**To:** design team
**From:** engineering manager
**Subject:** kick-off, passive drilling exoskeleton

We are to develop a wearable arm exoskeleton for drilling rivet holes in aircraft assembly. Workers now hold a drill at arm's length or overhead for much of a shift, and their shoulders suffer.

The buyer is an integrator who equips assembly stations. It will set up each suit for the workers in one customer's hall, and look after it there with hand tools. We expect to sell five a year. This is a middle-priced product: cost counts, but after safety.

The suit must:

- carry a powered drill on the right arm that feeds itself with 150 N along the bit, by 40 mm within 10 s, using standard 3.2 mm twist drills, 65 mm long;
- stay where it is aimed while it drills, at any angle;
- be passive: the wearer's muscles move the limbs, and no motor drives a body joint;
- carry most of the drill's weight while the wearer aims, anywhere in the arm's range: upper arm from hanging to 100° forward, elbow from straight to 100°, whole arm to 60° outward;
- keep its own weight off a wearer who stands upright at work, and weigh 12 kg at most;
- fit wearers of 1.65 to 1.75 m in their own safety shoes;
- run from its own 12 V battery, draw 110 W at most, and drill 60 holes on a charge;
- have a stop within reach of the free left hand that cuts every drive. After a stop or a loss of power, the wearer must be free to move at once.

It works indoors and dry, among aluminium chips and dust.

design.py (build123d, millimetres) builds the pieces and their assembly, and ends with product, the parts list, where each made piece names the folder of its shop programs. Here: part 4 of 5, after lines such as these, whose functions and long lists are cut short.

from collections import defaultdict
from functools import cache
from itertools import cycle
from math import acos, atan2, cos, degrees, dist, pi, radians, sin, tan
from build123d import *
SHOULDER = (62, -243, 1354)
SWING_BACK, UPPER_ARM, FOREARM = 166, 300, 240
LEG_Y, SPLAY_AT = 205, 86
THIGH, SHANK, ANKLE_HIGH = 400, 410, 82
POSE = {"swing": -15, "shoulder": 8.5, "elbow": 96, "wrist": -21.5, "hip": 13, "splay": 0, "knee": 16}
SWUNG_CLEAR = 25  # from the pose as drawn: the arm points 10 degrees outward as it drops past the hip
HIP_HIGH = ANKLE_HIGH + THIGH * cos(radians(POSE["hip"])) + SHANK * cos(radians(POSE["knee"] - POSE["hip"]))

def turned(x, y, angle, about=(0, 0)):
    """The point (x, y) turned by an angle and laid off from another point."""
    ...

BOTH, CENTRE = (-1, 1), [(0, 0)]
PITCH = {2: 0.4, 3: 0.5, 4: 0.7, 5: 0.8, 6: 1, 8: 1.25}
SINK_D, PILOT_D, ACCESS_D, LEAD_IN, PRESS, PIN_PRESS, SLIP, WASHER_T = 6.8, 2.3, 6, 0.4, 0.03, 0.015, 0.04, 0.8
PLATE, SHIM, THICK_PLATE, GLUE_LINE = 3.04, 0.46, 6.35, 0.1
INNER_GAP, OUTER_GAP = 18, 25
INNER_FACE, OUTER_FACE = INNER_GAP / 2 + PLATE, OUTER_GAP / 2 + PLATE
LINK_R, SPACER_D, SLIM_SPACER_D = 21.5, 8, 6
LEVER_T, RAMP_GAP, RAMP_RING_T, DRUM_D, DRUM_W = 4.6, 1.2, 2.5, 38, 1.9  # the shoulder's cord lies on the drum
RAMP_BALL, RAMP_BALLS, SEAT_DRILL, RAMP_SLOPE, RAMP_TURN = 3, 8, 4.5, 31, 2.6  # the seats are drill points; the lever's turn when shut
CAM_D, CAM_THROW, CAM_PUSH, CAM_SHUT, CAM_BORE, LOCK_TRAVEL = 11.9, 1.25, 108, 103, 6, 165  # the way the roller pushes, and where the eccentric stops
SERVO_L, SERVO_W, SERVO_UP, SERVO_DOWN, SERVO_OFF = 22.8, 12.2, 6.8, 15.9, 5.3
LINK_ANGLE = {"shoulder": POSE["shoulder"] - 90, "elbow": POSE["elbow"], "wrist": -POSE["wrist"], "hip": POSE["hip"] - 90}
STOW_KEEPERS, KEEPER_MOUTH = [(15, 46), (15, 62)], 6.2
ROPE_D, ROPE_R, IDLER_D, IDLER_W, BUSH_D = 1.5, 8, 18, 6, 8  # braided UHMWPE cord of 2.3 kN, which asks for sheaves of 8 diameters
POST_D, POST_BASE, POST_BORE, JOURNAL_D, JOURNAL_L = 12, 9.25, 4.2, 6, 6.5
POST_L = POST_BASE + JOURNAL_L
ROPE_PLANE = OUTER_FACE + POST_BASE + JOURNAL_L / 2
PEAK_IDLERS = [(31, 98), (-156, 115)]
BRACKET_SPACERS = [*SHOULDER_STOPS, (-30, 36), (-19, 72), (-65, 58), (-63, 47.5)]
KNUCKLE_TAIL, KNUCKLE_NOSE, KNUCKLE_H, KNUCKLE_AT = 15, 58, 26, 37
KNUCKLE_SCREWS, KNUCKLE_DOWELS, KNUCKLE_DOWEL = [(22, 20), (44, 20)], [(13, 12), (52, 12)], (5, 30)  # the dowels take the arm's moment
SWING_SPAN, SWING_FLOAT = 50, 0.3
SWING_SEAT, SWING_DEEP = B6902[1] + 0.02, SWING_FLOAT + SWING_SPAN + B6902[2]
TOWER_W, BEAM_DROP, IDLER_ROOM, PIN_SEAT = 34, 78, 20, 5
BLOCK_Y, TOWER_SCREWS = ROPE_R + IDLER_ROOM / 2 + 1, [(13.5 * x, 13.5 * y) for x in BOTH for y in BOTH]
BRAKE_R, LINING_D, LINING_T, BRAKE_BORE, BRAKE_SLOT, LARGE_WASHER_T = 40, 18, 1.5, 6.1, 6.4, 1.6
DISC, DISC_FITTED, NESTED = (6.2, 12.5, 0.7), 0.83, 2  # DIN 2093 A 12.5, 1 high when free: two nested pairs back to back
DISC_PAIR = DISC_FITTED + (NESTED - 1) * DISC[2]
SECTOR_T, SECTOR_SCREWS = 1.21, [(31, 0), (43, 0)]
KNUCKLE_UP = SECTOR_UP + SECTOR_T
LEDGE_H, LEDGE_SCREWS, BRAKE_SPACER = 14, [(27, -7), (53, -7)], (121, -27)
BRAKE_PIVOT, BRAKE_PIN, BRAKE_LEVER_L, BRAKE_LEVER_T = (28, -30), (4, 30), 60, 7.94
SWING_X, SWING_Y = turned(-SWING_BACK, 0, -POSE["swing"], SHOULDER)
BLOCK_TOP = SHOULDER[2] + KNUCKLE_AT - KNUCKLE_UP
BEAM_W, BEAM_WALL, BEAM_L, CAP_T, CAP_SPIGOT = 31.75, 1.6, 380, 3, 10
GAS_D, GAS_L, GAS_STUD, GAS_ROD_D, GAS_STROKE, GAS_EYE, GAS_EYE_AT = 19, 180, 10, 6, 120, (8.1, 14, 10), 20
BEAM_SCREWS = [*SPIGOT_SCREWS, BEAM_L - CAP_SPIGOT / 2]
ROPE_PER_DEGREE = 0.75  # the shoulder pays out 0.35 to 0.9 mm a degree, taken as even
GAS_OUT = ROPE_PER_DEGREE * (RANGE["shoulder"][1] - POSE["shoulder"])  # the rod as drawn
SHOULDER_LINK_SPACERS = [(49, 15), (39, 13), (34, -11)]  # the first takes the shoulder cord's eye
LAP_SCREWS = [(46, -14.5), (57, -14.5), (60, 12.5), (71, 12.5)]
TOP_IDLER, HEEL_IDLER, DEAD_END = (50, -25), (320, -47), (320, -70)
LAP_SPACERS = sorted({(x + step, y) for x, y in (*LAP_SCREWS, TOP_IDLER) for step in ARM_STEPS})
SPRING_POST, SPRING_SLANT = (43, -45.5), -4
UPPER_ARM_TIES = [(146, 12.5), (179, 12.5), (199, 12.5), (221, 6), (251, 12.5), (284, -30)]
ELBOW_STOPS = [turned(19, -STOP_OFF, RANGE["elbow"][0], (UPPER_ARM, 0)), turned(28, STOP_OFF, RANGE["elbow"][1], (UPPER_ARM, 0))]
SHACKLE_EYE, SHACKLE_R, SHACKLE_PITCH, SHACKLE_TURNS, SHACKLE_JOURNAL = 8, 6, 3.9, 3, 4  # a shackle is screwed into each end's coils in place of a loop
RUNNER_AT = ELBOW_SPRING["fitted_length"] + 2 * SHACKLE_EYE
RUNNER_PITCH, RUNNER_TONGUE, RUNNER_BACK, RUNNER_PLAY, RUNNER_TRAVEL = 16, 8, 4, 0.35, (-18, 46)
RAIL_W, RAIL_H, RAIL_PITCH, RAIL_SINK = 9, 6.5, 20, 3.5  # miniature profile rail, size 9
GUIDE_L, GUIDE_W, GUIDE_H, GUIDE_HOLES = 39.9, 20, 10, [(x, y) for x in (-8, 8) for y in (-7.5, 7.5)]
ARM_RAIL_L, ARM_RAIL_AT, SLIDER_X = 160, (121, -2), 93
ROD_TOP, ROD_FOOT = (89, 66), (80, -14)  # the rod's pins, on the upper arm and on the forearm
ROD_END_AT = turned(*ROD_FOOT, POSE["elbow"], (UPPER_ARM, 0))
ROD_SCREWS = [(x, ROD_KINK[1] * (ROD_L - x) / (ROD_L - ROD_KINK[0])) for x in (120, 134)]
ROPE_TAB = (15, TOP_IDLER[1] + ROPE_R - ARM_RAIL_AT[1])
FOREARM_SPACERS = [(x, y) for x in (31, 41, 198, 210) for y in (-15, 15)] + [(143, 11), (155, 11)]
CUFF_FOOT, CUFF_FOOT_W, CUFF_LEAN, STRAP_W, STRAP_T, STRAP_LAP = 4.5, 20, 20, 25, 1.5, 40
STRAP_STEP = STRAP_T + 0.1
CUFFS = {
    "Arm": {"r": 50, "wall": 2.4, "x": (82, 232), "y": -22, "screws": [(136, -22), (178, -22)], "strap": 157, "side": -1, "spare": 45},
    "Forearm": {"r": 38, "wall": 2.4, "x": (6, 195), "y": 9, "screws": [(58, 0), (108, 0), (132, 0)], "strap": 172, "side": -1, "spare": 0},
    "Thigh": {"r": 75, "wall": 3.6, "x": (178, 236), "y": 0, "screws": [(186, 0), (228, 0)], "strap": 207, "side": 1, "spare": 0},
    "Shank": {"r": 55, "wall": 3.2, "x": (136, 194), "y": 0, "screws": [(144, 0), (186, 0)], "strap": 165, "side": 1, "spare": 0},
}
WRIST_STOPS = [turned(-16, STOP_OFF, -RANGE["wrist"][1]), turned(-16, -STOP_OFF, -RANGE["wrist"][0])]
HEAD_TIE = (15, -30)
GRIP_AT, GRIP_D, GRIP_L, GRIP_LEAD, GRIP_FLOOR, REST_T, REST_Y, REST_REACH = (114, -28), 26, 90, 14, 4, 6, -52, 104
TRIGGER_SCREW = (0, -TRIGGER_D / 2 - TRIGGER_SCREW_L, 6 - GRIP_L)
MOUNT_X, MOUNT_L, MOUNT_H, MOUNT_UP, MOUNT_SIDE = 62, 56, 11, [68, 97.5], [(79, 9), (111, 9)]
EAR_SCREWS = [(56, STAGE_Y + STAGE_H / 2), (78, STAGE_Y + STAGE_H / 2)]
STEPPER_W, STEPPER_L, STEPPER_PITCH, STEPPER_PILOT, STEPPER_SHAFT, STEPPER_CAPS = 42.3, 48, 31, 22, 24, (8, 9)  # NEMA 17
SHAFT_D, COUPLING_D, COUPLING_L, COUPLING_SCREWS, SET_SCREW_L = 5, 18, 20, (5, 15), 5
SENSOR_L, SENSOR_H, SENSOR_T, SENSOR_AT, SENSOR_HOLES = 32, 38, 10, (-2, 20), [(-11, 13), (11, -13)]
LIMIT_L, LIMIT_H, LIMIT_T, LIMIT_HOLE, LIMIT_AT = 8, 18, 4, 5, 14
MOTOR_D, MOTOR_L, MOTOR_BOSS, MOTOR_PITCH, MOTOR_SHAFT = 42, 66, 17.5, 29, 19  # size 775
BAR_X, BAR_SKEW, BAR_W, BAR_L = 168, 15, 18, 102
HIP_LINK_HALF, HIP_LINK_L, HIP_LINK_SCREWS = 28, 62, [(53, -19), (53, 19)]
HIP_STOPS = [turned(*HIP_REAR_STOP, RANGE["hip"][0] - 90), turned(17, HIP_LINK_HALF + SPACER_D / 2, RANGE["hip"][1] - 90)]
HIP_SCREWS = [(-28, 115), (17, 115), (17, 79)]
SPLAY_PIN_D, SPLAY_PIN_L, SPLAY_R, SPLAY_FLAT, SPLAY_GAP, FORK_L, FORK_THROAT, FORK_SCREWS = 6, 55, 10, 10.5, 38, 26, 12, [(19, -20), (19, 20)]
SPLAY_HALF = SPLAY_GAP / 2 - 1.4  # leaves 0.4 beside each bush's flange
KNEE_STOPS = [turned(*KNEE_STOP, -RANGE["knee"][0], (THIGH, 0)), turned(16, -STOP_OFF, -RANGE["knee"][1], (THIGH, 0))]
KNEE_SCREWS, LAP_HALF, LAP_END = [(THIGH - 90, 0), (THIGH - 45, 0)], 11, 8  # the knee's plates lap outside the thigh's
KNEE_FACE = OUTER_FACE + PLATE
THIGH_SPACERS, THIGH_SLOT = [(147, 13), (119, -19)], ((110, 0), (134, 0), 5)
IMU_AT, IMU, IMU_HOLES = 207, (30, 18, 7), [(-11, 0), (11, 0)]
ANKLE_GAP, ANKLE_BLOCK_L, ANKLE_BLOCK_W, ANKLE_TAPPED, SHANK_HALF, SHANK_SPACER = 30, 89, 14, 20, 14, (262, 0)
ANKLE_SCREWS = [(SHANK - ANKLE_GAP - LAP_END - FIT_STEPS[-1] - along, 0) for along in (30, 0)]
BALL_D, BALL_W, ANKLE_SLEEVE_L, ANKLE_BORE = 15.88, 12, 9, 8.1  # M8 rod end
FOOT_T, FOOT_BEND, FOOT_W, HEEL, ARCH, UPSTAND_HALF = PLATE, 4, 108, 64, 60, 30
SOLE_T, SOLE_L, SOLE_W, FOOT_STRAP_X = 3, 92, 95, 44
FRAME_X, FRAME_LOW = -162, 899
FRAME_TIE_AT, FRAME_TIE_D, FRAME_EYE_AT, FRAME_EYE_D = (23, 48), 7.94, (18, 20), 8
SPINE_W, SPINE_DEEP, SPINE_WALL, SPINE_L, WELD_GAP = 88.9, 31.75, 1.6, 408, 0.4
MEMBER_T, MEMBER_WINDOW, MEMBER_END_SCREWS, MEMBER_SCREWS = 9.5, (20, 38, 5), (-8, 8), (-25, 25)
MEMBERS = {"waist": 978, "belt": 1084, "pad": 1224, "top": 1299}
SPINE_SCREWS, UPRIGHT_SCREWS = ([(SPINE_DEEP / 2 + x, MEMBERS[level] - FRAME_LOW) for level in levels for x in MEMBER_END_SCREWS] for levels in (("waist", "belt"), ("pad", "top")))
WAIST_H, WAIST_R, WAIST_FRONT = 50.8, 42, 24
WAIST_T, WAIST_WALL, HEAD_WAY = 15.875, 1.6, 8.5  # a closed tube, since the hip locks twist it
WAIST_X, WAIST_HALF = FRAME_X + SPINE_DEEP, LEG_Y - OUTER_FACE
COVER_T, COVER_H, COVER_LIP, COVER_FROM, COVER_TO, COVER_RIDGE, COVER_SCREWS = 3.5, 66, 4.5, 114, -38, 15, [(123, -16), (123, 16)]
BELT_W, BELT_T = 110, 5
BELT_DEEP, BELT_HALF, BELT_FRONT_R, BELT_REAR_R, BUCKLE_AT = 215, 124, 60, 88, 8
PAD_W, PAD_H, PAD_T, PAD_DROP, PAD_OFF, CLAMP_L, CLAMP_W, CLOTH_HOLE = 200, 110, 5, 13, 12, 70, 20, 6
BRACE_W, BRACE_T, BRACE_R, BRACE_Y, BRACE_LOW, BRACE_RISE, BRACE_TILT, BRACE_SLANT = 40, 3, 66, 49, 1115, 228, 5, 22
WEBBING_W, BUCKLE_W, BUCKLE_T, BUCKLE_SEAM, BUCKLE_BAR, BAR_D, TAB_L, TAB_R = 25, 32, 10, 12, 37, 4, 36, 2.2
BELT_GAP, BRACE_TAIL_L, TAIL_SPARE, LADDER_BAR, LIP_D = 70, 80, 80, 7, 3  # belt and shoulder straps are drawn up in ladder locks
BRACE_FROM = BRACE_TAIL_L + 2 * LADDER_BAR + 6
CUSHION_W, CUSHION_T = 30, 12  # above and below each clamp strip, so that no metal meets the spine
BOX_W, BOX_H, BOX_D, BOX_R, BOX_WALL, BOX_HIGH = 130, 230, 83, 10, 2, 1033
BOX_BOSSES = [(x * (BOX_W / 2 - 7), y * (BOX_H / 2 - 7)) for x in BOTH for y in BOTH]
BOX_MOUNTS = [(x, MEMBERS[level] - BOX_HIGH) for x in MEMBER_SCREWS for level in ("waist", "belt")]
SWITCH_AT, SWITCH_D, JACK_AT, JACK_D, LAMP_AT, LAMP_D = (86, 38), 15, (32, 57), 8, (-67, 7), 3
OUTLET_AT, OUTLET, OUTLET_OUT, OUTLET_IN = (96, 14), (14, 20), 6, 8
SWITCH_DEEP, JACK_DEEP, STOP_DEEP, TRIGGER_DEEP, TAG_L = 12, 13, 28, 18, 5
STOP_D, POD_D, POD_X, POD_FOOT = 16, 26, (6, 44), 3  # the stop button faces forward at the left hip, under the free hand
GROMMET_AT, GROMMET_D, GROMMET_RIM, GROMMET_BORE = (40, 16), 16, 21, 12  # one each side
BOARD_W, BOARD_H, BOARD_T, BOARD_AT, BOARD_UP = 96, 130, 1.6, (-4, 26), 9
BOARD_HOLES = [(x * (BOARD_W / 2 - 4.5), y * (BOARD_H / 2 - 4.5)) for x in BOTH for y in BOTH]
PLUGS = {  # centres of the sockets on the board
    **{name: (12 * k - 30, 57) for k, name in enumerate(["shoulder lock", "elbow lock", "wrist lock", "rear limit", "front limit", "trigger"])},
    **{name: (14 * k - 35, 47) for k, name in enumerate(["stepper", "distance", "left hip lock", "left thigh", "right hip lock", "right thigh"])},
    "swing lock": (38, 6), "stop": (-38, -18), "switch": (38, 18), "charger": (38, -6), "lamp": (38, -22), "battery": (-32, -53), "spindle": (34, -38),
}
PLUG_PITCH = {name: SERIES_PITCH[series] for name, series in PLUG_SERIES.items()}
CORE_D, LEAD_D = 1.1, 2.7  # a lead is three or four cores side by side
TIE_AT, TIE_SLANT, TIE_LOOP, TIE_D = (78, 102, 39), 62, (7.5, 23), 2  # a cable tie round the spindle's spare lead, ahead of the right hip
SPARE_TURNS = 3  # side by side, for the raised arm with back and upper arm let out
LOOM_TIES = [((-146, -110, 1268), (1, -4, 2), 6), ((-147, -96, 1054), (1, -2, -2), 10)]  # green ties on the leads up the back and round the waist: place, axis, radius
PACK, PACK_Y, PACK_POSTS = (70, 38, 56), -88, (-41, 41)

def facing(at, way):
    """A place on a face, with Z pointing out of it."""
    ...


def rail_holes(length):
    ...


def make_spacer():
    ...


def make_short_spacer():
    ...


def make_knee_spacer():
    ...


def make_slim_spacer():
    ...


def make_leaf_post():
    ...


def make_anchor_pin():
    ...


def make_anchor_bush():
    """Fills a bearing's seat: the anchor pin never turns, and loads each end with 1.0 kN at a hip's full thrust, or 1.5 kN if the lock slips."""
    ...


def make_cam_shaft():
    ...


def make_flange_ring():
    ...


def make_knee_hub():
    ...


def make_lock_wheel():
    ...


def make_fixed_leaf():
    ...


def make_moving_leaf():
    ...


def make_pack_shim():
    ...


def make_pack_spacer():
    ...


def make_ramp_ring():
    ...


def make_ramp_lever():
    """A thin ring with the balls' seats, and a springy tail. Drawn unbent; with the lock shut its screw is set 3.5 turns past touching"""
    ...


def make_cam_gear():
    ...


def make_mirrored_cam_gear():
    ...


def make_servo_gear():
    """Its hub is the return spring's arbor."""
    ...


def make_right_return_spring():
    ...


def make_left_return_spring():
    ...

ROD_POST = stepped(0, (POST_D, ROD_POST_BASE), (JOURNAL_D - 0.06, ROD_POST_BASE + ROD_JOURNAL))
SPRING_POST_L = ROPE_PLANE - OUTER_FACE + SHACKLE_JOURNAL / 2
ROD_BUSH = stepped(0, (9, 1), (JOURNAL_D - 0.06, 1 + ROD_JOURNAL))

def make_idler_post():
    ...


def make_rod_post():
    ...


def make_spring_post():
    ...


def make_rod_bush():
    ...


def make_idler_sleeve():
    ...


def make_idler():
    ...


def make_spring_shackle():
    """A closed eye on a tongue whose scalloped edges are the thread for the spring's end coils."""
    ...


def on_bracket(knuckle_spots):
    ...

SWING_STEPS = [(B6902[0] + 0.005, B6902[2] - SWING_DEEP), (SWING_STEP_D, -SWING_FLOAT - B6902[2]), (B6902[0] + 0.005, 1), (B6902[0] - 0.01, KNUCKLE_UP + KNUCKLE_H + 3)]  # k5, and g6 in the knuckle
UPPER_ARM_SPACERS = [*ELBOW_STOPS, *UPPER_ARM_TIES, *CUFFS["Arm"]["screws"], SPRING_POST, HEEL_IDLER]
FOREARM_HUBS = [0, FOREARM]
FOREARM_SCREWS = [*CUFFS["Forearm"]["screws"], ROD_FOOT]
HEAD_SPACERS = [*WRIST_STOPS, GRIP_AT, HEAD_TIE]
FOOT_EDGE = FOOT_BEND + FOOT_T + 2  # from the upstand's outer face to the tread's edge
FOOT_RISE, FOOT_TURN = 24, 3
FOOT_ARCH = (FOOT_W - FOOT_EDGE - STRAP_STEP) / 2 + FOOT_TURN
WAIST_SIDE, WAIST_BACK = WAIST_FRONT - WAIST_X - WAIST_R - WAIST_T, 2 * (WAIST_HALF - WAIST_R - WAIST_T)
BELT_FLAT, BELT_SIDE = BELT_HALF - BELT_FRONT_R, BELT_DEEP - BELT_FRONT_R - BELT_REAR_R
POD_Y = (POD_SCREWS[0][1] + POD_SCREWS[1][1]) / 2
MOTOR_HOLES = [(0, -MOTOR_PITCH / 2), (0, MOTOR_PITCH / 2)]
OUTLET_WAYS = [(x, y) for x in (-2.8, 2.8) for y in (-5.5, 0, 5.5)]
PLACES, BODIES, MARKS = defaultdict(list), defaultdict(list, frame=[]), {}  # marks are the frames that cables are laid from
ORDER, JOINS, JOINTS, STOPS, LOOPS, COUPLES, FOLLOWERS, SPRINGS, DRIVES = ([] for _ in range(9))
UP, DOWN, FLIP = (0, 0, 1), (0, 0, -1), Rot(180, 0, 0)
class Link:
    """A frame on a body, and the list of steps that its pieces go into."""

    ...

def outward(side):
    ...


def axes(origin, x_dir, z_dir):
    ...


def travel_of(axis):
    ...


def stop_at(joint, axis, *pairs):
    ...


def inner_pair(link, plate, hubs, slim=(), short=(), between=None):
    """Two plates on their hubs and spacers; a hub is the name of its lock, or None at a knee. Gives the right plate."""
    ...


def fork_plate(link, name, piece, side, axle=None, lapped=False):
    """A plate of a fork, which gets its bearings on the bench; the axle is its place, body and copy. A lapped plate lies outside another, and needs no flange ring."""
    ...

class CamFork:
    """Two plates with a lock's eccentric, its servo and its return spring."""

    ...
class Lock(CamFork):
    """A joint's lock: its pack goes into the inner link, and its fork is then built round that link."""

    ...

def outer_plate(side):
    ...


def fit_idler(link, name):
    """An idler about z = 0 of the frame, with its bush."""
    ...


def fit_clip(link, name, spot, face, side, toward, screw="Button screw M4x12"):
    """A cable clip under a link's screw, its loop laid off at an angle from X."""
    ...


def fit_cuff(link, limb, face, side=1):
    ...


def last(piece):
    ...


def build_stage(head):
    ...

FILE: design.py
def build_head(forearm, head, plate, lock):
    lock.open_fork("Inner head plate")
    _, spacers = lock.close_fork("Outer head plate", HEAD_SPACERS)
    head.screw("Button screw M4x10", HEAD_SPACERS, OUTER_FACE)
    head.screw("Button screw M4x10", [HEAD_TIE], OUTER_FACE, (-1,))
    fit_clip(head, "head", WRIST_STOPS[0], OUTER_FACE, -1, 90)
    bar = build_stage(head)
    head.screw("Button screw M4x10", MOUNT_SIDE, OUTER_FACE, BOTH)
    head.screw("Black screw M4x10", EAR_SCREWS, OUTER_FACE)
    head.put("Hand rest", Pos(0, 0, -OUTER_FACE), DOWN)
    head.screw("Button screw M4x16", WRIST_STOPS[1:], OUTER_FACE + REST_T, (-1,))
    head.put("Grip", Pos(*GRIP_AT, -OUTER_FACE - REST_T), DOWN, travel=120)
    head.step([head.add("Button screw M4x20", Pos(*GRIP_AT, -OUTER_FACE - REST_T - GRIP_FLOOR) * FLIP)], DOWN, 130)
    bar.into(head).screw("Tapping screw", [(0, BAR_L)], 0)
    trigger = head.at(Pos(*GRIP_AT, -OUTER_FACE - REST_T - GRIP_L) * FLIP)
    trigger.step([trigger.add("Trigger"), trigger.add("Trigger button")])
    head.at(Pos(*GRIP_AT, -OUTER_FACE - REST_T) * facing(TRIGGER_SCREW, (0, -1, 0))).put("Trigger screw")
    forearm.joint("wrist", head, (FOREARM, 0, 0), range=travel_of("wrist"), after={"wrist lock": LOCK_TRAVEL}, holds_by=lock.leaves)
    stop_at("wrist", "wrist", (spacers[1], plate), (spacers[0], plate))
    MARKS.update(head=head, trigger=trigger)


def build_elbow_balancer(upper, cover, forearm):
    cover.put("Arm rail", Pos(*ARM_RAIL_AT, OUTER_FACE))
    cover.screw("Cap screw M3x6", [(ARM_RAIL_AT[0] + x, ARM_RAIL_AT[1]) for x in rail_holes(ARM_RAIL_L)], OUTER_FACE + RAIL_H - RAIL_SINK)
    deck, slant = OUTER_FACE + GUIDE_H, degrees(atan2(ROD_END_AT[1] - ROD_TOP[1], ROD_END_AT[0] - ROD_TOP[0]))
    slider = upper.at(Pos(SLIDER_X, ARM_RAIL_AT[1], deck), "slider")
    slider.into(cover).put("Arm guide", Pos(0, 0, -GUIDE_H), (-1, 0, 0))

    linkage = upper.at(Pos(*ROD_TOP, deck), "slider", "rod")
    post_l, bush_l = ROD_POST[-1][1], ROD_BUSH[-1][1]
    rod = linkage.at(Rot(0, 0, slant) * Pos(0, 0, -0.1 - PLATE), "rod")
    linkage.put("Rod bush", Pos(0, 0, -bush_l))
    rod.put("Upper rod")
    rod.put("Lower rod", Pos(0, 0, -PLATE), DOWN)
    rod.screw("Button screw M3x6", ROD_SCREWS, PLATE)
    slider.into(linkage).put("Outrigger")
    linkage.screw("Button screw M4x14", CENTRE, bush_l, (-1,))
    linkage.screw("Lock nut M4", CENTRE, PLATE)
    anchor = slider.into(linkage).at(Pos(*ROPE_TAB))  # takes the rope's eye
    anchor.put("Rod bush", Pos(0, 0, PLATE + bush_l) * FLIP)
    anchor.screw("Button screw M4x14", CENTRE, PLATE + bush_l)
    anchor.screw("Lock nut M4", CENTRE, 0, (-1,))
    forearm.put("Rod post", Pos(*ROD_FOOT, INNER_FACE))
    upper.step(["@rod"])
    slider.screw("Button screw M3x6", GUIDE_HOLES, PLATE)
    forearm.put("Washer", Pos(*ROD_FOOT, INNER_FACE + post_l))
    forearm.screw("Button screw M4x20", [ROD_FOOT], INNER_FACE + post_l + WASHER_T)
    upper.joint("outrigger", slider, (SLIDER_X, ARM_RAIL_AT[1], deck), (1, 0, 0), "slide")
    linkage.joint("rod", rod)
    LOOPS.append({"between": ["rod", forearm.body], "at": forearm.point(*ROD_FOOT, INNER_FACE + post_l - 2), "axis": forearm.way(UP)})

    line = upper.at(Pos(*SPRING_POST) * Rot(0, 0, SPRING_SLANT))
    runner = line.at(Pos(RUNNER_AT, 0, RUNNER_PLAY), "runner")
    runner.put("Runner", Pos(0, 0, OUTER_GAP / 2 - RUNNER_PLAY), DOWN)
    spring = line.at(Pos(0, 0, ROPE_PLANE), group="elbow spring")
    coils = spring.at(body=runner.body).put("Elbow spring", axes((SHACKLE_EYE, 0, 0), (0, 1, 0), (1, 0, 0)))
    spring.put("Spring shackle", way=(-1, 0, 0))
    spring.at(body=runner.body).put("Spring shackle", Pos(RUNNER_AT, 0) * Rot(0, 0, 180), (1, 0, 0))
    for link in (line, runner):
        link.put("Spring post", Pos(0, 0, OUTER_FACE))
    line.step(["@elbow spring"])
    for link in (line, runner):
        link.put("Washer", Pos(0, 0, OUTER_FACE + SPRING_POST_L))
        link.screw("Button screw M4x25", CENTRE, OUTER_FACE + SPRING_POST_L + WASHER_T)
    for link, spot, idler, length in ((upper, TOP_IDLER, "top idler", 30), (upper, HEEL_IDLER, "heel idler", 30), (runner, (RUNNER_PITCH, 0), "running idler", 25), (upper, DEAD_END, None, 25)):
        link.put("Idler post", Pos(*spot, OUTER_FACE))
        if idler:
            fit_idler(link.at(Pos(*spot, ROPE_PLANE)), idler)
        else:
            link.put("Washer", Pos(*spot, OUTER_FACE + POST_L))
        link.screw(f"Button screw M4x{length}", [spot], OUTER_FACE + POST_L + (0 if idler else WASHER_T))
    upper.screw("Lock nut M4", [DEAD_END], -OUTER_GAP / 2, (-1,))
    line.joint("runner", runner, (RUNNER_AT, 0, OUTER_FACE), (1, 0, 0), "slide", range=list(RUNNER_TRAVEL))
    STOPS.extend({"joint": "runner", "at": end, "between": ["Runner-1", "Outer arm plate-1"]} for end in RUNNER_TRAVEL)
    COUPLES.append({"follows": "runner", "drive": "outrigger", "ratio": 0.5, "cable": True})
    SPRINGS.append({"copy": coils, "from": [upper.body, spring.point(SHACKLE_EYE, 0)], "to": ["runner", spring.point(RUNNER_AT - SHACKLE_EYE, 0)]})
    MARKS.update(slider=slider, runner=runner)


def build_arm(frame):
    bracket = frame.at(Pos(SHOULDER) * Rot(0, 0, -POSE["swing"]) * Rot(90, 0, 0), "bracket", "arm")
    upper = bracket.at(Rot(0, 0, LINK_ANGLE["shoulder"]), "upper arm")
    forearm = upper.at(Pos(UPPER_ARM, 0) * Rot(0, 0, POSE["elbow"]), "forearm")
    head = forearm.at(Pos(FOREARM, 0) * Rot(0, 0, POSE["wrist"]), "head")
    aside = upper.at(group="shoulder link")
    shoulder, elbow, wrist = Lock("shoulder", "shoulder", bracket, upper), Lock("elbow", "elbow", upper, forearm), Lock("wrist", "wrist", head, forearm, FOREARM)
    forearm_plate = inner_pair(forearm, "forearm plate", dict(zip(FOREARM_HUBS, ("elbow", "wrist"))), FOREARM_SPACERS, FOREARM_SCREWS)
    forearm.screw("Button screw M4x10", CUFFS["Forearm"]["screws"], INNER_FACE)
    fit_clip(forearm, "forearm", ROD_FOOT, INNER_FACE, -1, -90)

    elbow.open_fork("Inner arm plate")
    link_plate = inner_pair(aside, "shoulder link", {0: "shoulder"}, SHOULDER_LINK_SPACERS, LAP_SPACERS)
    upper.put("Lap shim", Pos(0, 0, -OUTER_GAP / 2))
    upper.step(["@shoulder link"])
    upper.put("Lap shim", Pos(0, 0, INNER_FACE))
    cover, spacers = elbow.close_fork("Outer arm plate", UPPER_ARM_SPACERS)
    upper.screw("Button screw M4x14", LAP_SCREWS[:-1], OUTER_FACE)
    upper.screw("Black screw M4x14", LAP_SCREWS[-1:], OUTER_FACE)
    upper.screw("Button screw M4x14", [*LAP_SCREWS, TOP_IDLER], OUTER_FACE, (-1,))
    upper.screw("Button screw M4x10", CUFFS["Arm"]["screws"], OUTER_FACE)
    upper.screw("Button screw M4x10", [*ELBOW_STOPS, *UPPER_ARM_TIES], OUTER_FACE, BOTH)
    fit_clip(upper, "arm", SPRING_POST, OUTER_FACE, -1, -110)
    fit_clip(upper, "heel", HEEL_IDLER, OUTER_FACE, -1, -70)
    upper.joint("elbow", forearm, (UPPER_ARM, 0, 0), range=travel_of("elbow"), after={"swing lock": LOCK_TRAVEL, "swing": SWUNG_CLEAR, "shoulder": 0, "elbow lock": LOCK_TRAVEL}, holds_by=elbow.leaves)
    stop_at("elbow", "elbow", *[(spacer, forearm_plate) for spacer in spacers[:2]])
    build_elbow_balancer(upper, cover, forearm)

    shoulder.open_fork("Inner bracket plate")
    front, rear = PEAK_IDLERS
    for name, spot, z in (("front idler", front, -POST_BASE), ("rear idler", rear, 0)):  # the front one lies inboard, in line with the hub's drum
        post = bracket.at(Pos(*spot, z) * outward(1 if spot == rear else -1), group=f"{name} post")
        post.put("Idler post", Pos(0, 0, -OUTER_GAP / 2))
        fit_idler(post, name)
        bracket.step([f"@{name} post"])
    bracket.row("Idler sleeve", PEAK_IDLERS, POST_L - OUTER_GAP / 2)
    _, spacers = shoulder.close_fork("Outer bracket plate", BRACKET_SPACERS)
    bracket.screw("Button screw M4x10", BRACKET_SPACERS, OUTER_FACE, BOTH)
    bracket.screw("Button screw M4x40", PEAK_IDLERS, OUTER_FACE)
    bracket.screw("Lock nut M4", PEAK_IDLERS, OUTER_FACE, (-1,))
    bracket.joint("shoulder", upper, range=travel_of("shoulder"), after={"swing lock": LOCK_TRAVEL, "swing": SWUNG_CLEAR, "shoulder lock": LOCK_TRAVEL}, holds_by=shoulder.leaves)
    stop_at("shoulder", "shoulder", *[(spacer, link_plate) for spacer in spacers[:2]])

    build_head(forearm, head, forearm_plate, wrist)
    fit_cuff(forearm, "Forearm", INNER_FACE)
    fit_cuff(upper, "Arm", OUTER_FACE)
    on_frame = bracket.into(frame)
    on_frame.step(["@arm"], (0, 1, 0), 500)
    JOINS.extend([dowel, "Knuckle-1", "press"] for dowel in on_frame.row("Knuckle dowel", on_bracket(KNUCKLE_DOWELS), -KNUCKLE_DOWEL[1] / 2))
    on_frame.screw("Black screw M4x10", on_bracket(KNUCKLE_SCREWS), OUTER_FACE, BOTH)
    MARKS.update(bracket=bracket, upper=upper, forearm=forearm)


def build_stop(hip):
    pod = hip.at(Pos(0, POD_Y, -OUTER_FACE) * FLIP, group="stop")
    pod.put("Stop pod")
    stop = pod.at(axes((POD_X[1], 0, POD_D / 2), (0, 1, 0), (1, 0, 0)))
    stop.step([stop.add("Stop button"), stop.add("Stop head")])
    stop.put("Stop nut", Pos(0, 0, -BOX_WALL) * FLIP, DOWN)
    hip.step(["@stop"], DOWN)
    MARKS["stop"] = stop


def build_leg(frame, side):
    """One leg, from the shank up to the hip; side is 1 on the wearer's right."""
    name, out = "right" if side > 0 else "left", (0, 0, side)
    hip = frame.at(Pos(0, -side * LEG_Y, HIP_HIGH) * Rot(90, 0, 0), group=f"{name} leg")
    link = hip.at(Rot(0, 0, LINK_ANGLE["hip"]), f"{name} hip link")
    thigh = link.at(body=f"{name} thigh")
    shank = thigh.at(Pos(THIGH, 0) * Rot(0, 0, -POSE["knee"]), f"{name} shank")

    cuff_screws = CUFFS["Shank"]["screws"]
    shank_copy = inner_pair(shank, "shank plate", {0: None}, short=[*cuff_screws, SHANK_SPACER], between=("Ankle block", Pos(SHANK - ANKLE_GAP, 0)))
    shank.screw("Button screw M4x10", [SHANK_SPACER, *ANKLE_SCREWS], INNER_FACE, BOTH)
    shank.screw("Button screw M4x10", cuff_screws, INNER_FACE, (side,))
    knee = (THIGH, 0), shank.body, last("Knee hub")
    fork_plate(thigh, f"{name} knee first plate", "Knee plate", -1, knee, lapped=True)
    thigh.put("Thigh plate", outer_plate(-1))
    thigh.row("Spacer", [*KNEE_SCREWS, *THIGH_SPACERS, *CUFFS["Thigh"]["screws"]], -OUTER_GAP / 2)
    fork = thigh.put("Splay fork", Pos(SPLAY_AT, 0) * outward(side))
    thigh.put("Thigh plate", outer_plate(1))
    spacers = thigh.row("Knee spacer", KNEE_STOPS, -OUTER_FACE)
    fork_plate(thigh, f"{name} knee second plate", "Knee plate", 1, knee, lapped=True)
    thigh.screw("Button screw M4x10", [*THIGH_SPACERS, *[(SPLAY_AT + x, y) for x, y in FORK_SCREWS]], OUTER_FACE, BOTH)
    thigh.screw("Button screw M4x14", [*KNEE_SCREWS, *KNEE_STOPS], KNEE_FACE, BOTH)
    thigh.screw("Button screw M4x10", CUFFS["Thigh"]["screws"], OUTER_FACE, (side,))
    sensor = thigh.at(Pos(IMU_AT, 0, side * OUTER_FACE) * outward(side))
    sensor.put("Motion sensor")
    sensor.screw("Button screw M3x10", IMU_HOLES, IMU[2])
    thigh.joint(f"{name} knee", shank, (THIGH, 0, 0), DOWN, range=travel_of("knee"), holds_by="hand", lifted=True)  # the wearer's leg holds it
    stop_at(f"{name} knee", "knee", *[(spacer, shank_copy) for spacer in spacers[:2]])

    aside = link.at(group=f"{name} hip link")
    lock = Lock("hip", f"{name} hip", hip, link, side=side)
    link_plate = inner_pair(aside, "hip link", {0: lock.name}, short=HIP_LINK_SCREWS, between=("Splay block", Pos(SPLAY_AT, 0)))
    aside.screw("Button screw M4x10", HIP_LINK_SCREWS, INNER_FACE, BOTH)
    block, hinge = last("Splay block"), axes((SPLAY_AT, 0, 0), (1, 0, 0), (0, -side, 0))
    JOINS.extend([bush, block, "press"] for bush in aside.at(hinge).screw("Splay bush", CENTRE, SPLAY_HALF, BOTH))
    link.step([f"@{name} hip link"], (-1, 0, 0))
    JOINS.append([thigh.at(hinge).put("Splay pin", Pos(0, 0, -SPLAY_PIN_L / 2)), fork, "press"])
    link.at(hinge).joint(f"{name} splay", thigh, range=travel_of("splay"), holds_by="hand", lifted=True)  # the wearer's leg holds it
    stop_at(f"{name} splay", "splay", (fork, block), (fork, block))

    lock.open_fork("Inner hip plate")
    _, spacers = lock.close_fork("Outer hip plate", [*HIP_STOPS, *HIP_SCREWS])
    hip.screw("Button screw M4x10", HIP_STOPS, OUTER_FACE, BOTH)
    hip.screw("Button screw M4x10", HIP_SCREWS[:1], OUTER_FACE, (side,))
    if side < 0:
        build_stop(hip)
        for spot in STOW_KEEPERS:
            keeper = hip.at(Pos(*spot, -OUTER_FACE) * FLIP)
            JOINS.append([keeper.step([keeper.add("Stow pin"), keeper.add("Stow ring")])[0], last("Inner hip plate"), "snap"])
    face = OUTER_FACE + POD_FOOT * (side < 0)
    hip.screw("Button screw M4x10" if side > 0 else "Button screw M4x12", HIP_SCREWS[2:], face, (side,))
    fit_clip(hip, f"{name} hip", HIP_SCREWS[1], face, side, 90, "Button screw M4x14")
    hip.joint(f"{name} hip", link, range=travel_of("hip"), after={f"{name} hip lock": LOCK_TRAVEL}, holds_by=lock.leaves, lifted=True)
    stop_at(f"{name} hip", "hip", *[(spacer, link_plate) for spacer in spacers[:2]])
    fit_cuff(thigh, "Thigh", OUTER_FACE, side)
    fit_cuff(shank, "Shank", INNER_FACE, side)

    foot = Link(f"{name} foot", Pos(*shank.point(SHANK, 0)), shank.steps)
    eye = shank.at(axes((SHANK, 0, 0), (0, 1, 0), (1, 0, 0)), group=f"{name} rod end")
    eye.step([eye.add("Rod end"), eye.at(body=foot.body).add("Rod end ball")])
    eye.put("Jam nut M8", Pos(0, 0, -ANKLE_GAP), DOWN)
    shank.step([f"@{name} rod end"], (1, 0, 0))
    bolt, upstand = foot.at(facing((0, 0, 0), (0, side, 0))), BALL_W / 2 + ANKLE_SLEEVE_L
    bolt.put("Ankle sleeve", Pos(0, 0, upstand) * FLIP)
    tread = foot.at(Pos(0, side * upstand, SOLE_T - ANKLE_HIGH))
    plate = tread.put(f"{name.title()} foot plate", way=(0, side, 0), travel=140)
    bolt.screw("Ankle bolt", CENTRE, upstand + FOOT_T)
    bolt.screw("Lock nut M8", CENTRE, BALL_W / 2, (-1,))
    middle = side * (FOOT_EDGE + FOOT_W) / 2
    JOINS.append([tread.put("Sole pad", Pos(SOLE_L / 2 + 2 - HEEL, middle, -SOLE_T), DOWN), plate, "glue"])
    arch = axes((FOOT_STRAP_X, middle + STRAP_STEP / 2, FOOT_TURN + FOOT_RISE), (0, 1, 0), DOWN) * Rot(0, STRAP_LAP / 2, 0)
    JOINS.append([tread.put("Foot strap", arch * Pos(0, 0, -FOOT_ARCH - STRAP_T), in_place="wound"), plate, "glue"])
    shank.joint(f"{name} ankle", foot, (SHANK, 0, 0), kind="ball", slack=True, holds_by="hand")  # no stops: it follows the wearer's foot, 20 degrees up and down and 10 sideways

    on_frame = hip.into(frame)
    on_frame.step([f"@{name} leg"], out, 250)
    on_frame.screw("Black screw M4x14", HIP_SCREWS, OUTER_FACE + WAIST_WALL, (-side,))
    MARKS[f"{name} leg"] = hip, link, thigh

def build_back(frame):
    sides = frame.at(Pos(FRAME_X, 0, FRAME_LOW) * Rot(90, 0, 0))
    yoke = sides.at(group="yoke")
    beam = frame.at(axes((SWING_X, SWING_Y + BLOCK_Y, BLOCK_TOP - BEAM_DROP), (1, 0, 0), (0, 1, 0)))
    tube = beam.into(yoke).put("Top beam")
    JOINS.extend([yoke.put("Upright", Pos(0, 0, z), (-1, 0, 0)), tube, "weld"] for z in (SPINE_W / 2, -SPINE_W / 2 - PLATE))

    level = MEMBERS["waist"]
    spine = frame.put("Spine", Pos(FRAME_X, 0, FRAME_LOW))
    JOINS.append([frame.put("Waist bar", axes((WAIST_FRONT, -WAIST_HALF, level), (-1, 0, 0), (0, 1, 0)), (1, 0, 0)), spine, "weld"])
    JOINS.extend([frame.put("Cross member", Pos(FRAME_X + SPINE_DEEP / 2, 0, z), travel=SPINE_L), spine, "glue"] for z in MEMBERS.values())
    sides.screw("Black screw M5x10", SPINE_SCREWS, SPINE_W / 2, BOTH)
    sides.put("Frame tie", Pos(*FRAME_TIE_AT), (0, -1, 0))
    sides.screw("Button screw M4x10", [FRAME_TIE_AT], SPINE_W / 2, BOTH)
    frame.step(["@yoke"], travel=200)
    sides.screw("Black screw M5x14", UPRIGHT_SCREWS, SPINE_W / 2 + PLATE, BOTH)
    fit_clip(member_face(frame, "pad"), "back", (MEMBER_SCREWS[0], 0), SPINE_DEEP, -1, 180)

    for side, piece in ((1, "Right hip cover"), (-1, "Left hip cover")):
        frame.put(piece, Pos(WAIST_X + WAIST_R + WAIST_T, -side * WAIST_BACK / 2, level), (-1, -side, 0))
    member_face(frame, "waist").screw("Button screw M3x20", [(side * y, z) for y, z in COVER_SCREWS for side in BOTH], COVER_T, (-1,))
    return beam


def member_face(frame, level, forward=0):
    """The spine's front face at a cross member: X to the wearer's left, Y up, Z forward."""
    return frame.at(axes((WAIST_X + forward, 0, MEMBERS[level]), (0, 1, 0), (1, 0, 0)))


def build_swing_lock(tower):
    """The fork on the tower's ledge, then the bolt down through washers, sector, lever and springs; its nut sets the clamp. Gives the bolt and the upper washer."""
    fork = tower.at(axes((0, 0, 0), (0, 1, 0), (1, 0, 0)))
    lock, lever = CamFork("swing", "swing", fork, -1), fork.at(axes((*BRAKE_PIVOT, 0), (1, 0, 0), (0, 1, 0)), "swing lever")
    pivot = lock.plate("Inner brake plate", 1).put("Brake pin", Pos(*BRAKE_PIVOT, -BRAKE_PIN[1] / 2), DOWN)
    JOINS.append([pivot, "Inner brake plate-1", "press"])
    fork.screw("Black screw M4x10", LEDGE_SCREWS, OUTER_FACE)
    lock.fit_cam(lever.put("Brake lever", way=(0, 1, 0)))
    fork.joint("swing lever", lever, (*BRAKE_PIVOT, 0), range=[0, RAMP_TURN])
    lock.close_fork("Outer brake plate", [BRAKE_SPACER])
    fork.screw("Black screw M4x10", LEDGE_SCREWS, OUTER_FACE, (-1,))
    fork.screw("Black screw M4x10", [BRAKE_SPACER], OUTER_FACE, BOTH)

    top, under = tower.at(Pos(0, BRAKE_R, KNUCKLE_UP)), tower.at(Pos(0, BRAKE_R, BRAKE_PIVOT[1] - BRAKE_LEVER_T / 2) * FLIP)
    washer = top.put("Friction washer")
    top.put("Large washer", Pos(0, 0, LINING_T))
    bolt = top.put("Drag bolt", Pos(0, 0, LINING_T + LARGE_WASHER_T))
    stack = [*[("Disc spring", k * DISC[2], 1) for k in range(NESTED)], *[("Disc spring", 2 * DISC_PAIR - k * DISC[2], -1) for k in reversed(range(NESTED))],
             ("Large washer", 2 * DISC_PAIR, 1), ("Lock nut M6", 2 * DISC_PAIR + LARGE_WASHER_T, 1)]
    for piece, z, side in stack:
        under.put(piece, Pos(0, 0, z) * outward(side), path=[(0, 0, 18.5 - z), (-60, 0, 0)])
    SPRINGS.append({"copy": "Disc spring-1", "from": [tower.body, under.point(0, 0, 2 * DISC_PAIR)], "to": [lever.body, under.point(0, 0, 0)]})
    return bolt, washer


def build_shoulder_balancer(frame, beam):
    cartridge, mouth = beam.at(group="spring cartridge"), BEAM_L - CAP_SPIGOT - GAS_L
    moving = cartridge.at(Pos(0, 0, mouth - GAS_EYE_AT - GAS_OUT), "piston")
    cartridge.put("Beam cap", Pos(0, 0, BEAM_L))
    cartridge.step([cartridge.add("Gas spring tube", Pos(0, 0, mouth)), moving.add("Gas spring rod")], DOWN)
    beam.step(["@spring cartridge"], travel=BEAM_L)
    beam.joint("piston", moving, (0, 0, mouth), kind="slide", range=[GAS_OUT - GAS_STROKE, GAS_OUT])
    COUPLES.append({"follows": "piston", "drive": "shoulder", "ratio": ROPE_PER_DEGREE, "cable": True})

    tower = frame.at(Pos(SWING_X, SWING_Y, BLOCK_TOP), group="swing block")
    pin = tower.at(Rot(0, 0, -POSE["swing"]), "bracket")
    block = tower.put("Swing block")
    sheave = tower.at(axes((0, ROPE_R, ROPE_R - BEAM_DROP), (0, 1, 0), (1, 0, 0)))
    fit_idler(sheave, "block idler")
    JOINS.append([sheave.put("Idler pin", FLIP), block, "press"])
    bench = pin.at(group="swing pin")  # the bearings are pressed on here, and slide into the tower with retaining compound
    bench.put("Swing pin")
    for z, way in ((-SWING_DEEP, DOWN), (SWING_SPAN - SWING_DEEP, UP)):
        rings = bench.step([tower.add("6902 outer ring", Pos(0, 0, z)), pin.add("6902 inner ring", Pos(0, 0, z))], way)
        JOINS.extend([[rings[0], block, "glue"], [rings[1], "Swing pin-1", "press"]])
    tower.step(["@swing pin"])
    cap = tower.put("Tower cap")
    tower.screw("Countersunk screw M3x8", TOWER_SCREWS, PLATE)
    pin.put("Thrust ring")
    JOINS.append([tower.put("Friction washer", Pos(0, BRAKE_R, PLATE)), cap, "glue"])
    knuckle = pin.at(Pos(0, 0, KNUCKLE_UP), group="knuckle")
    knuckle.put("Knuckle")
    sector = knuckle.put("Swing sector", Pos(0, 0, -SECTOR_T), DOWN)
    knuckle.screw("Black screw M4x10", SECTOR_SCREWS, SECTOR_T, (-1,))
    pin.step(["@knuckle"])
    pin.at(facing((-SWING_STEPS[-1][0] / 2 - SET_SCREW_L, 0, KNUCKLE_UP + KNUCKLE_H / 2), (-1, 0, 0))).put("Set screw")
    bolt, washer = build_swing_lock(tower)
    beam.step(["@swing block"], DOWN, 160)
    JOINS.append([block, "Top beam-1", "glue"])
    walls, (first, middle, *rest) = beam.at(axes((0, 0, 0), UP, (1, 0, 0))), [(z, 0) for z in BEAM_SCREWS]
    walls.screw("Button screw M4x10", [first, middle, *rest], BEAM_W / 2)
    walls.screw("Button screw M4x10", [first, *rest], BEAM_W / 2, (-1,))
    fit_clip(walls, "beam", middle, BEAM_W / 2, -1, 90)
    tower.joint("swing", pin, axis=DOWN, range=travel_of("swing"), after={"swing lock": LOCK_TRAVEL}, holds_by=[washer, sector])
    stop_at("swing", "swing", (bolt, sector), (bolt, sector))
    MARKS.update(sheave=sheave, piston=moving)


def build_harness(frame):
    screws, front = [(y, 0) for y in MEMBER_SCREWS], WAIST_X + BELT_DEEP
    harness = frame.at(group="harness")
    belt = harness.put("Belt", axes((front, BELT_GAP / 2, MEMBERS["belt"]), (0, 1, 0), (-1, 0, 0)))
    braces = []
    for side in BOTH:
        chest = harness.at(Pos(front, side * BRACE_Y, BRACE_LOW) * Rot(-side * BRACE_TILT, 0, 0) * axes((0, 0, 0), UP, (1, 0, 0)))
        ladder = chest.at(Pos(BRACE_TAIL_L + LADDER_BAR, 0), group=f"ladder lock {len(braces) + 1}")
        ladder.put("Ladder lock")
        tail = chest.into(ladder).put("Brace tail", in_place="threaded")
        tab = ladder.put("Buckle tab", Rot(0, 0, 180) * Pos(-LADDER_BAR - TAB_L, 0), in_place="threaded")
        chest.step([f"@ladder lock {len(braces) + 1}"])
        braces.append(chest.put("Shoulder strap", Pos(BRACE_FROM, 0) * FLIP, (1, 0, 0), travel=350))
        JOINS.extend([[tail, belt, "sew"], [tab, braces[-1], "sew"]])
    pad = member_face(harness, "pad", PAD_OFF).put("Back pad", way=DOWN)
    JOINS.extend([brace, pad, "sew"] for brace in braces)
    for level, cloth, forward in (("belt", belt, BELT_T), ("pad", pad, PAD_OFF + PAD_T)):
        cushions = member_face(harness, level).row("Cushion", [(0, side * (CLAMP_W + CUSHION_W + 2) / 2) for side in BOTH], forward)
        JOINS.extend([cushion, cloth, "glue"] for cushion in cushions)
    buckle = member_face(harness, "belt", BELT_DEEP).at(Pos(BUCKLE_AT, 0), group="buckle")
    buckle.step([buckle.add("Buckle socket"), buckle.add("Buckle plug")])
    root = axes((BELT_HALF - BUCKLE_AT, 0, -BELT_FRONT_R - BELT_SIDE), UP, (1, 0, 0))
    for piece, place in (("Buckle tab", Pos(-BUCKLE_BAR - TAB_L, 0)), ("Belt tail", root)):
        JOINS.append([buckle.put(piece, place, in_place="threaded"), belt, "sew"])
    harness.step(["@buckle"], (1, 0, 0), 180)
    member_face(frame, "pad").put("Pad block")
    frame.step(["@harness"], (1, 0, 0), 300)
    for level, forward, length in (("belt", BELT_T, 16), ("pad", PAD_OFF + PAD_T, 30)):
        member_face(frame, level, forward).put("Clamp strip")
        member_face(frame, level, forward).screw(f"Button screw M4x{length}", screws, PLATE)


def build_box(frame):
    box = frame.at(axes((FRAME_X, 0, BOX_HIGH), (0, -1, 0), (-1, 0, 0)))
    wall = lambda at: box.at(axes((BOX_W / 2, *at), (0, 1, 0), (1, 0, 0)))
    case = box.put("Control box")
    box.screw("Button screw M4x14", BOX_MOUNTS, 2 * BOX_WALL)
    switch, jack, outlet, lamp = wall(SWITCH_AT), wall(JACK_AT), wall(OUTLET_AT), wall(LAMP_AT)
    switch.step([switch.add("Main switch"), switch.add("Rocker")])
    jack.put("Charging socket")
    jack.put("Socket nut", Pos(0, 0, -BOX_WALL) * FLIP, path=[(0, 0, -40), (0, 100, 0)])
    grommets = {side: box.at(facing((side * GROMMET_AT[0], BOX_H / 2, GROMMET_AT[1]), (0, 1, 0))) for side in BOTH}
    JOINS.extend([["Main switch-1", case, "snap"], [outlet.put("Outlet"), case, "snap"], *[[hole.put("Grommet"), case, "snap"] for hole in grommets.values()],
                  [lamp.put("Lamp", Pos(0, 0, -BOX_WALL - 1), path=[(0, 0, -8), (0, 100, 0)]), case, "glue"]])
    board = box.at(Pos(*BOARD_AT, BOARD_UP))
    board.put("Control board", path=[(0, 0, 12), (0, -40, 0), (0, 0, 100)])
    board.screw("Tapping screw", BOARD_HOLES, BOARD_T)
    box.put("Battery", Pos(0, PACK_Y, BOX_WALL), travel=100)
    box.put("Battery bar", Pos(0, PACK_Y, BOX_WALL + PACK[2]))
    box.screw("Tapping screw", [(x, PACK_Y) for x in PACK_POSTS], BOX_WALL + PACK[2] + PLATE)
    box.put("Box lid", Pos(0, 0, BOX_D))
    box.screw("Tapping screw", BOX_BOSSES, BOX_D + BOX_WALL)
    MARKS.update(box=box, board=board, switch=switch, charger=jack, outlet=outlet, lamp=lamp, grommets=grommets)


def from_the_frame_out(joints, body="frame"):
    return [found for joint in joints if joint["on"] == body for found in (joint, *from_the_frame_out(joints, joint["moves"]))]


def copies(piece, shape):
    return [place * shape for place in PLACES[piece]]


def made(material, finish, *pieces, **more):
    return {piece: {"folder": piece.lower().replace(" ", "_"), "material": material, "finish": finish, **more} for piece in pieces}


def unit(name, parts):
    """The pieces of one bought unit: material, finish, grams, and tapped holes if it has any."""
    return {piece: {"bought": name, **dict(zip(("material", "finish", "grams", "threads"), facts))} for piece, facts in parts.items()}


def tapped(d, spots, start, end, male=False, pitch=None):
    return [{"male": male, "d": d, "pitch": pitch or PITCH[d], "from": [x, y, start], "to": [x, y, end]} for x, y in spots]


# ---------------------------------------------------------------- ropes and leads

def on(link, *spots):
    return [[link.body, link.point(*spot)] for spot in spots]


def cable(d, colour, *stretches):
    return {"d": d, "finish": f"{colour} plastic", "through": [point for stretch in stretches for point in stretch]}


def wrap(link, centre, z, start, end):
    """The rope's way round an idler between two angles."""
    sense = 1 if end > start else -1
    return [[link.body, link.point(*turned(ROPE_R + 0.05, 0, angle, centre), z), link.way((*turned(0, sense, angle), 0))] for angle in (start + (end - start) * k / 4 for k in range(5))]


def ropes():
    """Each cord ends in spliced eyes, one of which draws up to trim its spring; it is drawn only up to them"""
    upper, bracket, top = MARKS["upper"], MARKS["bracket"], KNUCKLE_AT + KNUCKLE_H
    shoulder = cable(ROPE_D, "light grey", on(upper, (*turned(SLIM_SPACER_D / 2, 0, 165, SHOULDER_LINK_SPACERS[0]), (DRUM_W - INNER_GAP) / 2)),
                     wrap(bracket, PEAK_IDLERS[0], -POST_BASE, -8, 85), wrap(bracket, PEAK_IDLERS[1], 0, 85, 178), on(bracket, (-SWING_BACK, top), (-SWING_BACK, 0)),
                     wrap(MARKS["sheave"], (0, 0), 0, 180, 270), on(MARKS["piston"], (0, 0, -20), (0, 0, -GAS_EYE[1] / 2)))
    elbow = cable(ROPE_D, "light grey", on(MARKS["slider"], (ROPE_TAB[0] - JOURNAL_D / 2, ROPE_TAB[1], PLATE + 0.8), (ROPE_TAB[0] - 15, ROPE_TAB[1], PLATE + 0.8)),
                  wrap(upper, TOP_IDLER, ROPE_PLANE, 90, 269), wrap(upper, HEEL_IDLER, ROPE_PLANE, 89, -93),
                  wrap(MARKS["runner"], (RUNNER_PITCH, 0), ROPE_PLANE, 90, 271), on(upper, (DEAD_END[0] - JOURNAL_D / 2, DEAD_END[1], ROPE_PLANE)))
    return [shoulder, elbow]


def loom(course, count, spread):
    """Courses side by side, in a ring about one course."""
    spots, strands, across = [Vector(spot) for _, spot in course], [[] for _ in range(count)], Vector(0, 1, 1)
    for k, (body, _) in enumerate(course):
        ahead = ((spots[min(k + 1, len(spots) - 1)] - spots[max(k - 1, 0)])).normalized()
        across = (across - ahead * across.dot(ahead)).normalized()
        for n, strand in enumerate(strands):
            x, y = turned(spread, 0, 360 * n / count)
            strand.append([body, [round(v, 2) for v in spots[k] + across * x + ahead.cross(across) * y]])
    return strands


def from_plug(name, rise=18, pitches=0):
    """Straight up from the pin that stands so many pitches off a socket's centre."""
    (x, y), aside = PLUGS[name], pitches * PLUG_PITCH[name]
    return on(MARKS["board"], (x + aside, y, BOARD_T), (x + aside, y, BOARD_T + rise))


SERVO_CORES, LIMIT_CORES = ["orange", "red", "yellow"], ["black", "#7a2f24", "black"]
STEPPER_CORES, DISTANCE_CORES, THIGH_CORES = ["#4b55c4", "red", "green", "#4b55c4"], ["black", "red", "yellow", "black"], ["#d9c27a"] * 4


def lead(colours, plug, *stretches):
    """The cores of one lead along a course, each from its own pin if it starts at the board."""
    count = len(colours)
    strands = loom([point for stretch in stretches for point in stretch], count, (LEAD_D - CORE_D) / 2)
    return [cable(CORE_D, colour, from_plug(plug, pitches=k - (count - 1) / 2) if plug else [], strand) for k, (colour, strand) in enumerate(zip(colours, strands))]


def to_servo(name):
    return on(MARKS[f"{name} lock"], *[(SERVO_L / 2 - SERVO_OFF + out, 0, 4 - SERVO_DOWN) for out in (3, 0)])


def clipped(name, sense=1):
    return on(MARKS[f"{name} clip"], (-5 * sense, 0), (5 * sense, 0))


def arm_leads(frame):
    bracket, upper, forearm, head = (MARKS[name] for name in ("bracket", "upper", "forearm", "head"))
    back = (on(MARKS["grommets"][1], (0, 0, -10), (0, 0, 6)) + on(frame, (-175, -40, 1174), (-170, -37, 1202)) + clipped("back", -1) + on(frame, (-170, -44, 1250), (-166, -70, 1258), (-146, -110, 1268))
            + on(frame, (-140, -140, 1272), (-136, -190, 1254), (-130, -216, 1308))  # slack for letting the back out
            + clipped("beam") + on(frame, (-123, -270, 1324), (-126, -292, 1336), (-129, -312, 1360), (-128, -324, 1386), (-115, -328, 1390)) + on(bracket, (-173, 16, 33), (-150, 2, 28)))
    slack = on(bracket, (-52, -30, -18), (-30, -14, -27), (-9, -8, -27)) + on(upper, (17, -27, -27), (22, -46, -25))  # a loop by the shoulder's axis, for its whole range
    arm = on(bracket, (-125, -4, 18), (-97, -12, 14), (-70, -26, 2)) + slack + clipped("arm") + on(upper, (75, -74, -20), (130, -92, -18))
    fore = (on(upper, (177, -86, -18), (259, -78, -20)) + clipped("heel") + on(upper, (345, -38, -21)) + on(forearm, (5, -46, -20), (50, -29, -18)) + clipped("forearm")
            + on(forearm, (117, -28, -6), (148, -28, 14)))
    shoulder, elbow, wrist, stepper, rear, front, distance, swing = loom(back + arm + fore, 8, 3.5)
    rear_limit, front_limit = MARKS["limits"]
    grip = -OUTER_FACE - REST_T - GRIP_LEAD
    into_the_grip = loom(on(head, (-40, -50, 8), (40, -46, 0), (88, -56, -8), (92, -54, -30), (88, -36, grip), (GRIP_AT[0] - GRIP_D / 2 - 5, GRIP_AT[1], grip),
                            (GRIP_AT[0] - 6, GRIP_AT[1], grip), (*GRIP_AT, grip - 14)), 2, 1)
    return [
        *lead(SERVO_CORES, "swing lock", swing[:9], on(frame, (-142, -148, 1286), (-142, -188, 1306), (-138, -188, 1336), (-131, -162, 1356)), to_servo("swing")),
        *lead(SERVO_CORES, "shoulder lock", shoulder[:len(back)], on(bracket, (-125, 2, 26), (-100, 14, 30)), to_servo("shoulder")),
        *lead(SERVO_CORES, "elbow lock", elbow[:len(back + arm)], on(upper, (180, -84, -8), (205, -64, 10), (210, -40, 18)), to_servo("elbow")),
        *lead(SERVO_CORES, "wrist lock", wrist, on(head, (-62, -40, 20), (-42, -68, 20), (-8, -66, 20), (24, -46, 19), (78, -42, 27)), to_servo("wrist")),
        *lead(STEPPER_CORES, "stepper", stepper, on(head, (-60, -18, 24), (-42, 20, 27), (-22, 58, 32)), on(MARKS["stepper"], *[(-STEPPER_W / 2 - out, 0, STEPPER_CAPS[1] / 2 - STEPPER_L) for out in (9, 4.5)])),
        *[cable(1.4, colour, from_plug("trigger", pitches=pole / 2), core, end, on(MARKS["trigger"], (0, 2.5 * pole, -TRIGGER_DEEP - TAG_L)))
          for pole, colour, core, end in zip(BOTH, ("red", "black"), loom(back + arm + fore, 2, 0.75), into_the_grip)],
        *lead(LIMIT_CORES, "rear limit", rear, on(head, (-54, -14, 20), (-28, 32, 20), (20, 41, 17), (85, 39, 15)), on(rear_limit, (-LIMIT_L / 2, 5, LIMIT_T / 2))),
        *lead(LIMIT_CORES, "front limit", front, on(head, (-58, -10, 18), (-36, 30, 15), (-24, 43, -12)), clipped("head", -1), on(head, (28, 32, -33), (110, 26, -31)), on(front_limit, (LIMIT_L / 2, -7, LIMIT_T / 2))),
        *lead(DISTANCE_CORES, "distance", distance, on(head, (-56, -10, 22), (-28, 37, 22), (30, 46, 20)), on(MARKS["distance"], (-45, -10, 8), (-SENSOR_L / 2, -8, SENSOR_T / 2))),
    ]


def from_outlet(way):
    return on(MARKS["outlet"], (*OUTLET_WAYS[way], OUTLET_OUT - 2), (*OUTLET_WAYS[way], OUTLET_OUT + 4))


def hip_leads(frame):
    over_the_box = loom(on(MARKS["grommets"][-1], (0, 0, -10), (0, 0, 8)) + on(frame, (-177, 52, 1167), (-173, 72, 1158), (-168, 80, 1132)), 3, 2)
    to_the_pod = (over_the_box[2] + on(frame, (-158, 82, 1101), (-141, 90, 1056), (-120, 158, 1040), (-70, 206, 1029)) + on(MARKS["left hip clip"], (5, 2.5), (-5, 2.5))
                  + on(MARKS["left leg"][0], (31, 128, -32), (20, 122, -43), (-2, 113, -43), (-3, 103, -34)))
    leads = [cable(1.6, colour, from_plug("stop", 20, pole / 2), core, on(MARKS["stop"], *[(0, 4 * pole, -STOP_DEEP - TAG_L - out) for out in (5, 0)]))
             for pole, colour, core in zip(BOTH, ("black", "red"), loom(to_the_pod, 2, 0.85))]
    for name, side in (("right", 1), ("left", -1)):
        hip, link, thigh = MARKS[f"{name} leg"]
        sided = lambda base, *spots: on(base, *[(x, -side * y, z) if base is frame else (x, y, side * z) for x, y, z in spots])
        servo, sensor = [(None, from_outlet(way)) for way in (0, 1)] if side > 0 else zip(("left hip lock", "left thigh"), over_the_box)
        leads += [
            *lead(SERVO_CORES, *servo, sided(frame, (-162, 86, 1099), (-148, 92, 1055), (-132, 160, 1022), (-112, 187, 994), (-84, 198, 971)), sided(hip, (-48, 74, 16), (-40, 86, 29)), to_servo(f"{name} hip")),
            *lead(THIGH_CORES, *sensor, sided(frame, (-160, 84, 1099), (-143, 92, 1052), (-122, 160, 1036), (-70, 205, 1025)), clipped(f"{name} hip", side), sided(hip, (33, 122, 15), (36, 105, 11), (32, 57, 18), (33, 5, 18)),
                  sided(link, (30, 36, 18), (60, 64, 18)), sided(thigh, (95, 58, 18), (120, 31, 18), (155, 25, 18), (176, 10, 21), (IMU_AT - IMU[0] / 2, 5, OUTER_FACE + IMU[2] / 2))),
        ]
    turn = [(160, 70), (172, 80), (140, 96), (108, 116), (82, 130), (60, 120), TIE_AT[:2], (128, 80)]
    coil = on(MARKS["right leg"][0], (*TIE_AT[:2], 23), (123, 86, 22), *[(x, y, 26 + 1.3 * k) for k, (x, y) in enumerate(turn * SPARE_TURNS)])  # pays out as the arm rises
    course = (on(frame, (-166, -92, 1104), (-148, -100, 1054), (-124, -166, 1034), (-70, -210, 1024)) + clipped("right hip") + coil
              + on(MARKS["forearm"], (60, -76, 30), (128, -30, 30), (156, 11, 30)) + on(MARKS["head"], (-80, 26, 20), (-56, 38, -8), (-30, 42, -21)) + clipped("head", -1) + on(MARKS["head"], (14, 30, -26), (16, 34, -56), (24, 52, -66)))
    for way, pole, core, tag in zip((3, 4), BOTH, loom(course, 2, 2.85), MOTOR_HOLES):
        leads.append(cable(3.2, "black", from_outlet(way), core, on(MARKS["spindle"], (*tag, -MOTOR_L - 25), (*tag, -MOTOR_L - 7))))
        leads.append(cable(3.2, "black", from_plug("spindle", 20, pole / 2), on(MARKS["box"], (28, 50 + 3 * pole, 42), (30, 88 + 3 * pole, 30)), to_outlet(way)))
    loop = [turned(1, 0, angle) for angle in range(0, 361, 45)]
    leads.append(cable(TIE_D, "white", on(MARKS["right leg"][0], *[(*turned(TIE_LOOP[0] * x, 0, TIE_SLANT, TIE_AT), TIE_AT[2] + TIE_LOOP[1] * z) for x, z in loop])))
    return leads + lead(SERVO_CORES, "right hip lock", to_outlet(0)) + lead(THIGH_CORES, "right thigh", to_outlet(1))


def to_outlet(way):
    return on(MARKS["outlet"], (*OUTLET_WAYS[way], -OUTLET_IN - 6), (*OUTLET_WAYS[way], 2 - OUTLET_IN))


def loom_ties(frame):
    return [cable(TIE_D, "#2f8f4b", on(frame.at(facing(at, way)), *[turned(radius, 0, angle) for angle in range(0, 361, 45)])) for at, way, radius in LOOM_TIES]


def box_leads():
    tags = {"switch": (0, 3.5, -SWITCH_DEEP - TAG_L), "charger": (0, 2, -JACK_DEEP), "lamp": (1.2, 0, -BOX_WALL - 5)}
    leads = []
    for pole, colour in zip(BOTH, ("black", "red")):
        leads += [cable(CORE_D if name == "lamp" else 1.6, colour, from_plug(name, 20, pole / 2), on(MARKS[name], (pole * x, pole * y, z - 12), (pole * x, pole * y, z))) for name, (x, y, z) in tags.items()]
        leads.append(cable(3.2, colour, from_plug("battery", 20, pole / 2), on(MARKS["box"], *[(3 * pole - 25, PACK_Y + PACK[1] / 2 + out, 45) for out in (15, 0)])))
    return leads


if __name__ == "__main__":
    frame = Link("frame", Pos(), ORDER)
    beam = build_back(frame)
    build_shoulder_balancer(frame, beam)
    build_leg(frame, 1)
    build_leg(frame, -1)
    build_harness(frame)
    build_arm(frame)
    build_box(frame)

    assembly = Compound(children=[
        *copies("Spacer", make_spacer()),  # Spacer
        *copies("Short spacer", make_short_spacer()),  # Short spacer
        *copies("Knee spacer", make_knee_spacer()),  # Knee spacer
        *copies("Slim spacer", make_slim_spacer()),  # Slim spacer
        *copies("Leaf post", make_leaf_post()),  # Leaf post
        *copies("Anchor pin", make_anchor_pin()),  # Anchor pin
        *copies("Anchor bush", make_anchor_bush()),  # Anchor bush
        *copies("Flange ring", make_flange_ring()),  # Flange ring
        *copies("Cam shaft", make_cam_shaft()),  # Cam shaft
        *copies("Knee hub", make_knee_hub()),  # Knee hub
        *copies("Lock wheel", make_lock_wheel()),  # Lock wheel
        *copies("Fixed leaf", make_fixed_leaf()),  # Fixed leaf
        *copies("Moving leaf", make_moving_leaf()),  # Moving leaf
        *copies("Pack shim", make_pack_shim()),  # Pack shim
        *copies("Pack spacer", make_pack_spacer()),  # Pack spacer
        *copies("Ramp ring", make_ramp_ring()),  # Ramp ring
        *copies("Ramp lever", make_ramp_lever()),  # Ramp lever
        *copies("Cam gear", make_cam_gear()),  # Cam gear
        *copies("Mirrored cam gear", make_mirrored_cam_gear()),  # Mirrored cam gear
        *copies("Servo gear", make_servo_gear()),  # Servo gear
        *copies("Right return spring", make_right_return_spring()),  # Right return spring
        *copies("Left return spring", make_left_return_spring()),  # Left return spring
        *copies("Idler post", make_idler_post()),  # Idler post
        *copies("Rod post", make_rod_post()),  # Rod post
        *copies("Rod bush", make_rod_bush()),  # Rod bush
        *copies("Idler sleeve", make_idler_sleeve()),  # Idler sleeve
        *copies("Idler", make_idler()),  # Idler
        *copies("Spring post", make_spring_post()),  # Spring post
        *copies("Spring shackle", make_spring_shackle()),  # Spring shackle
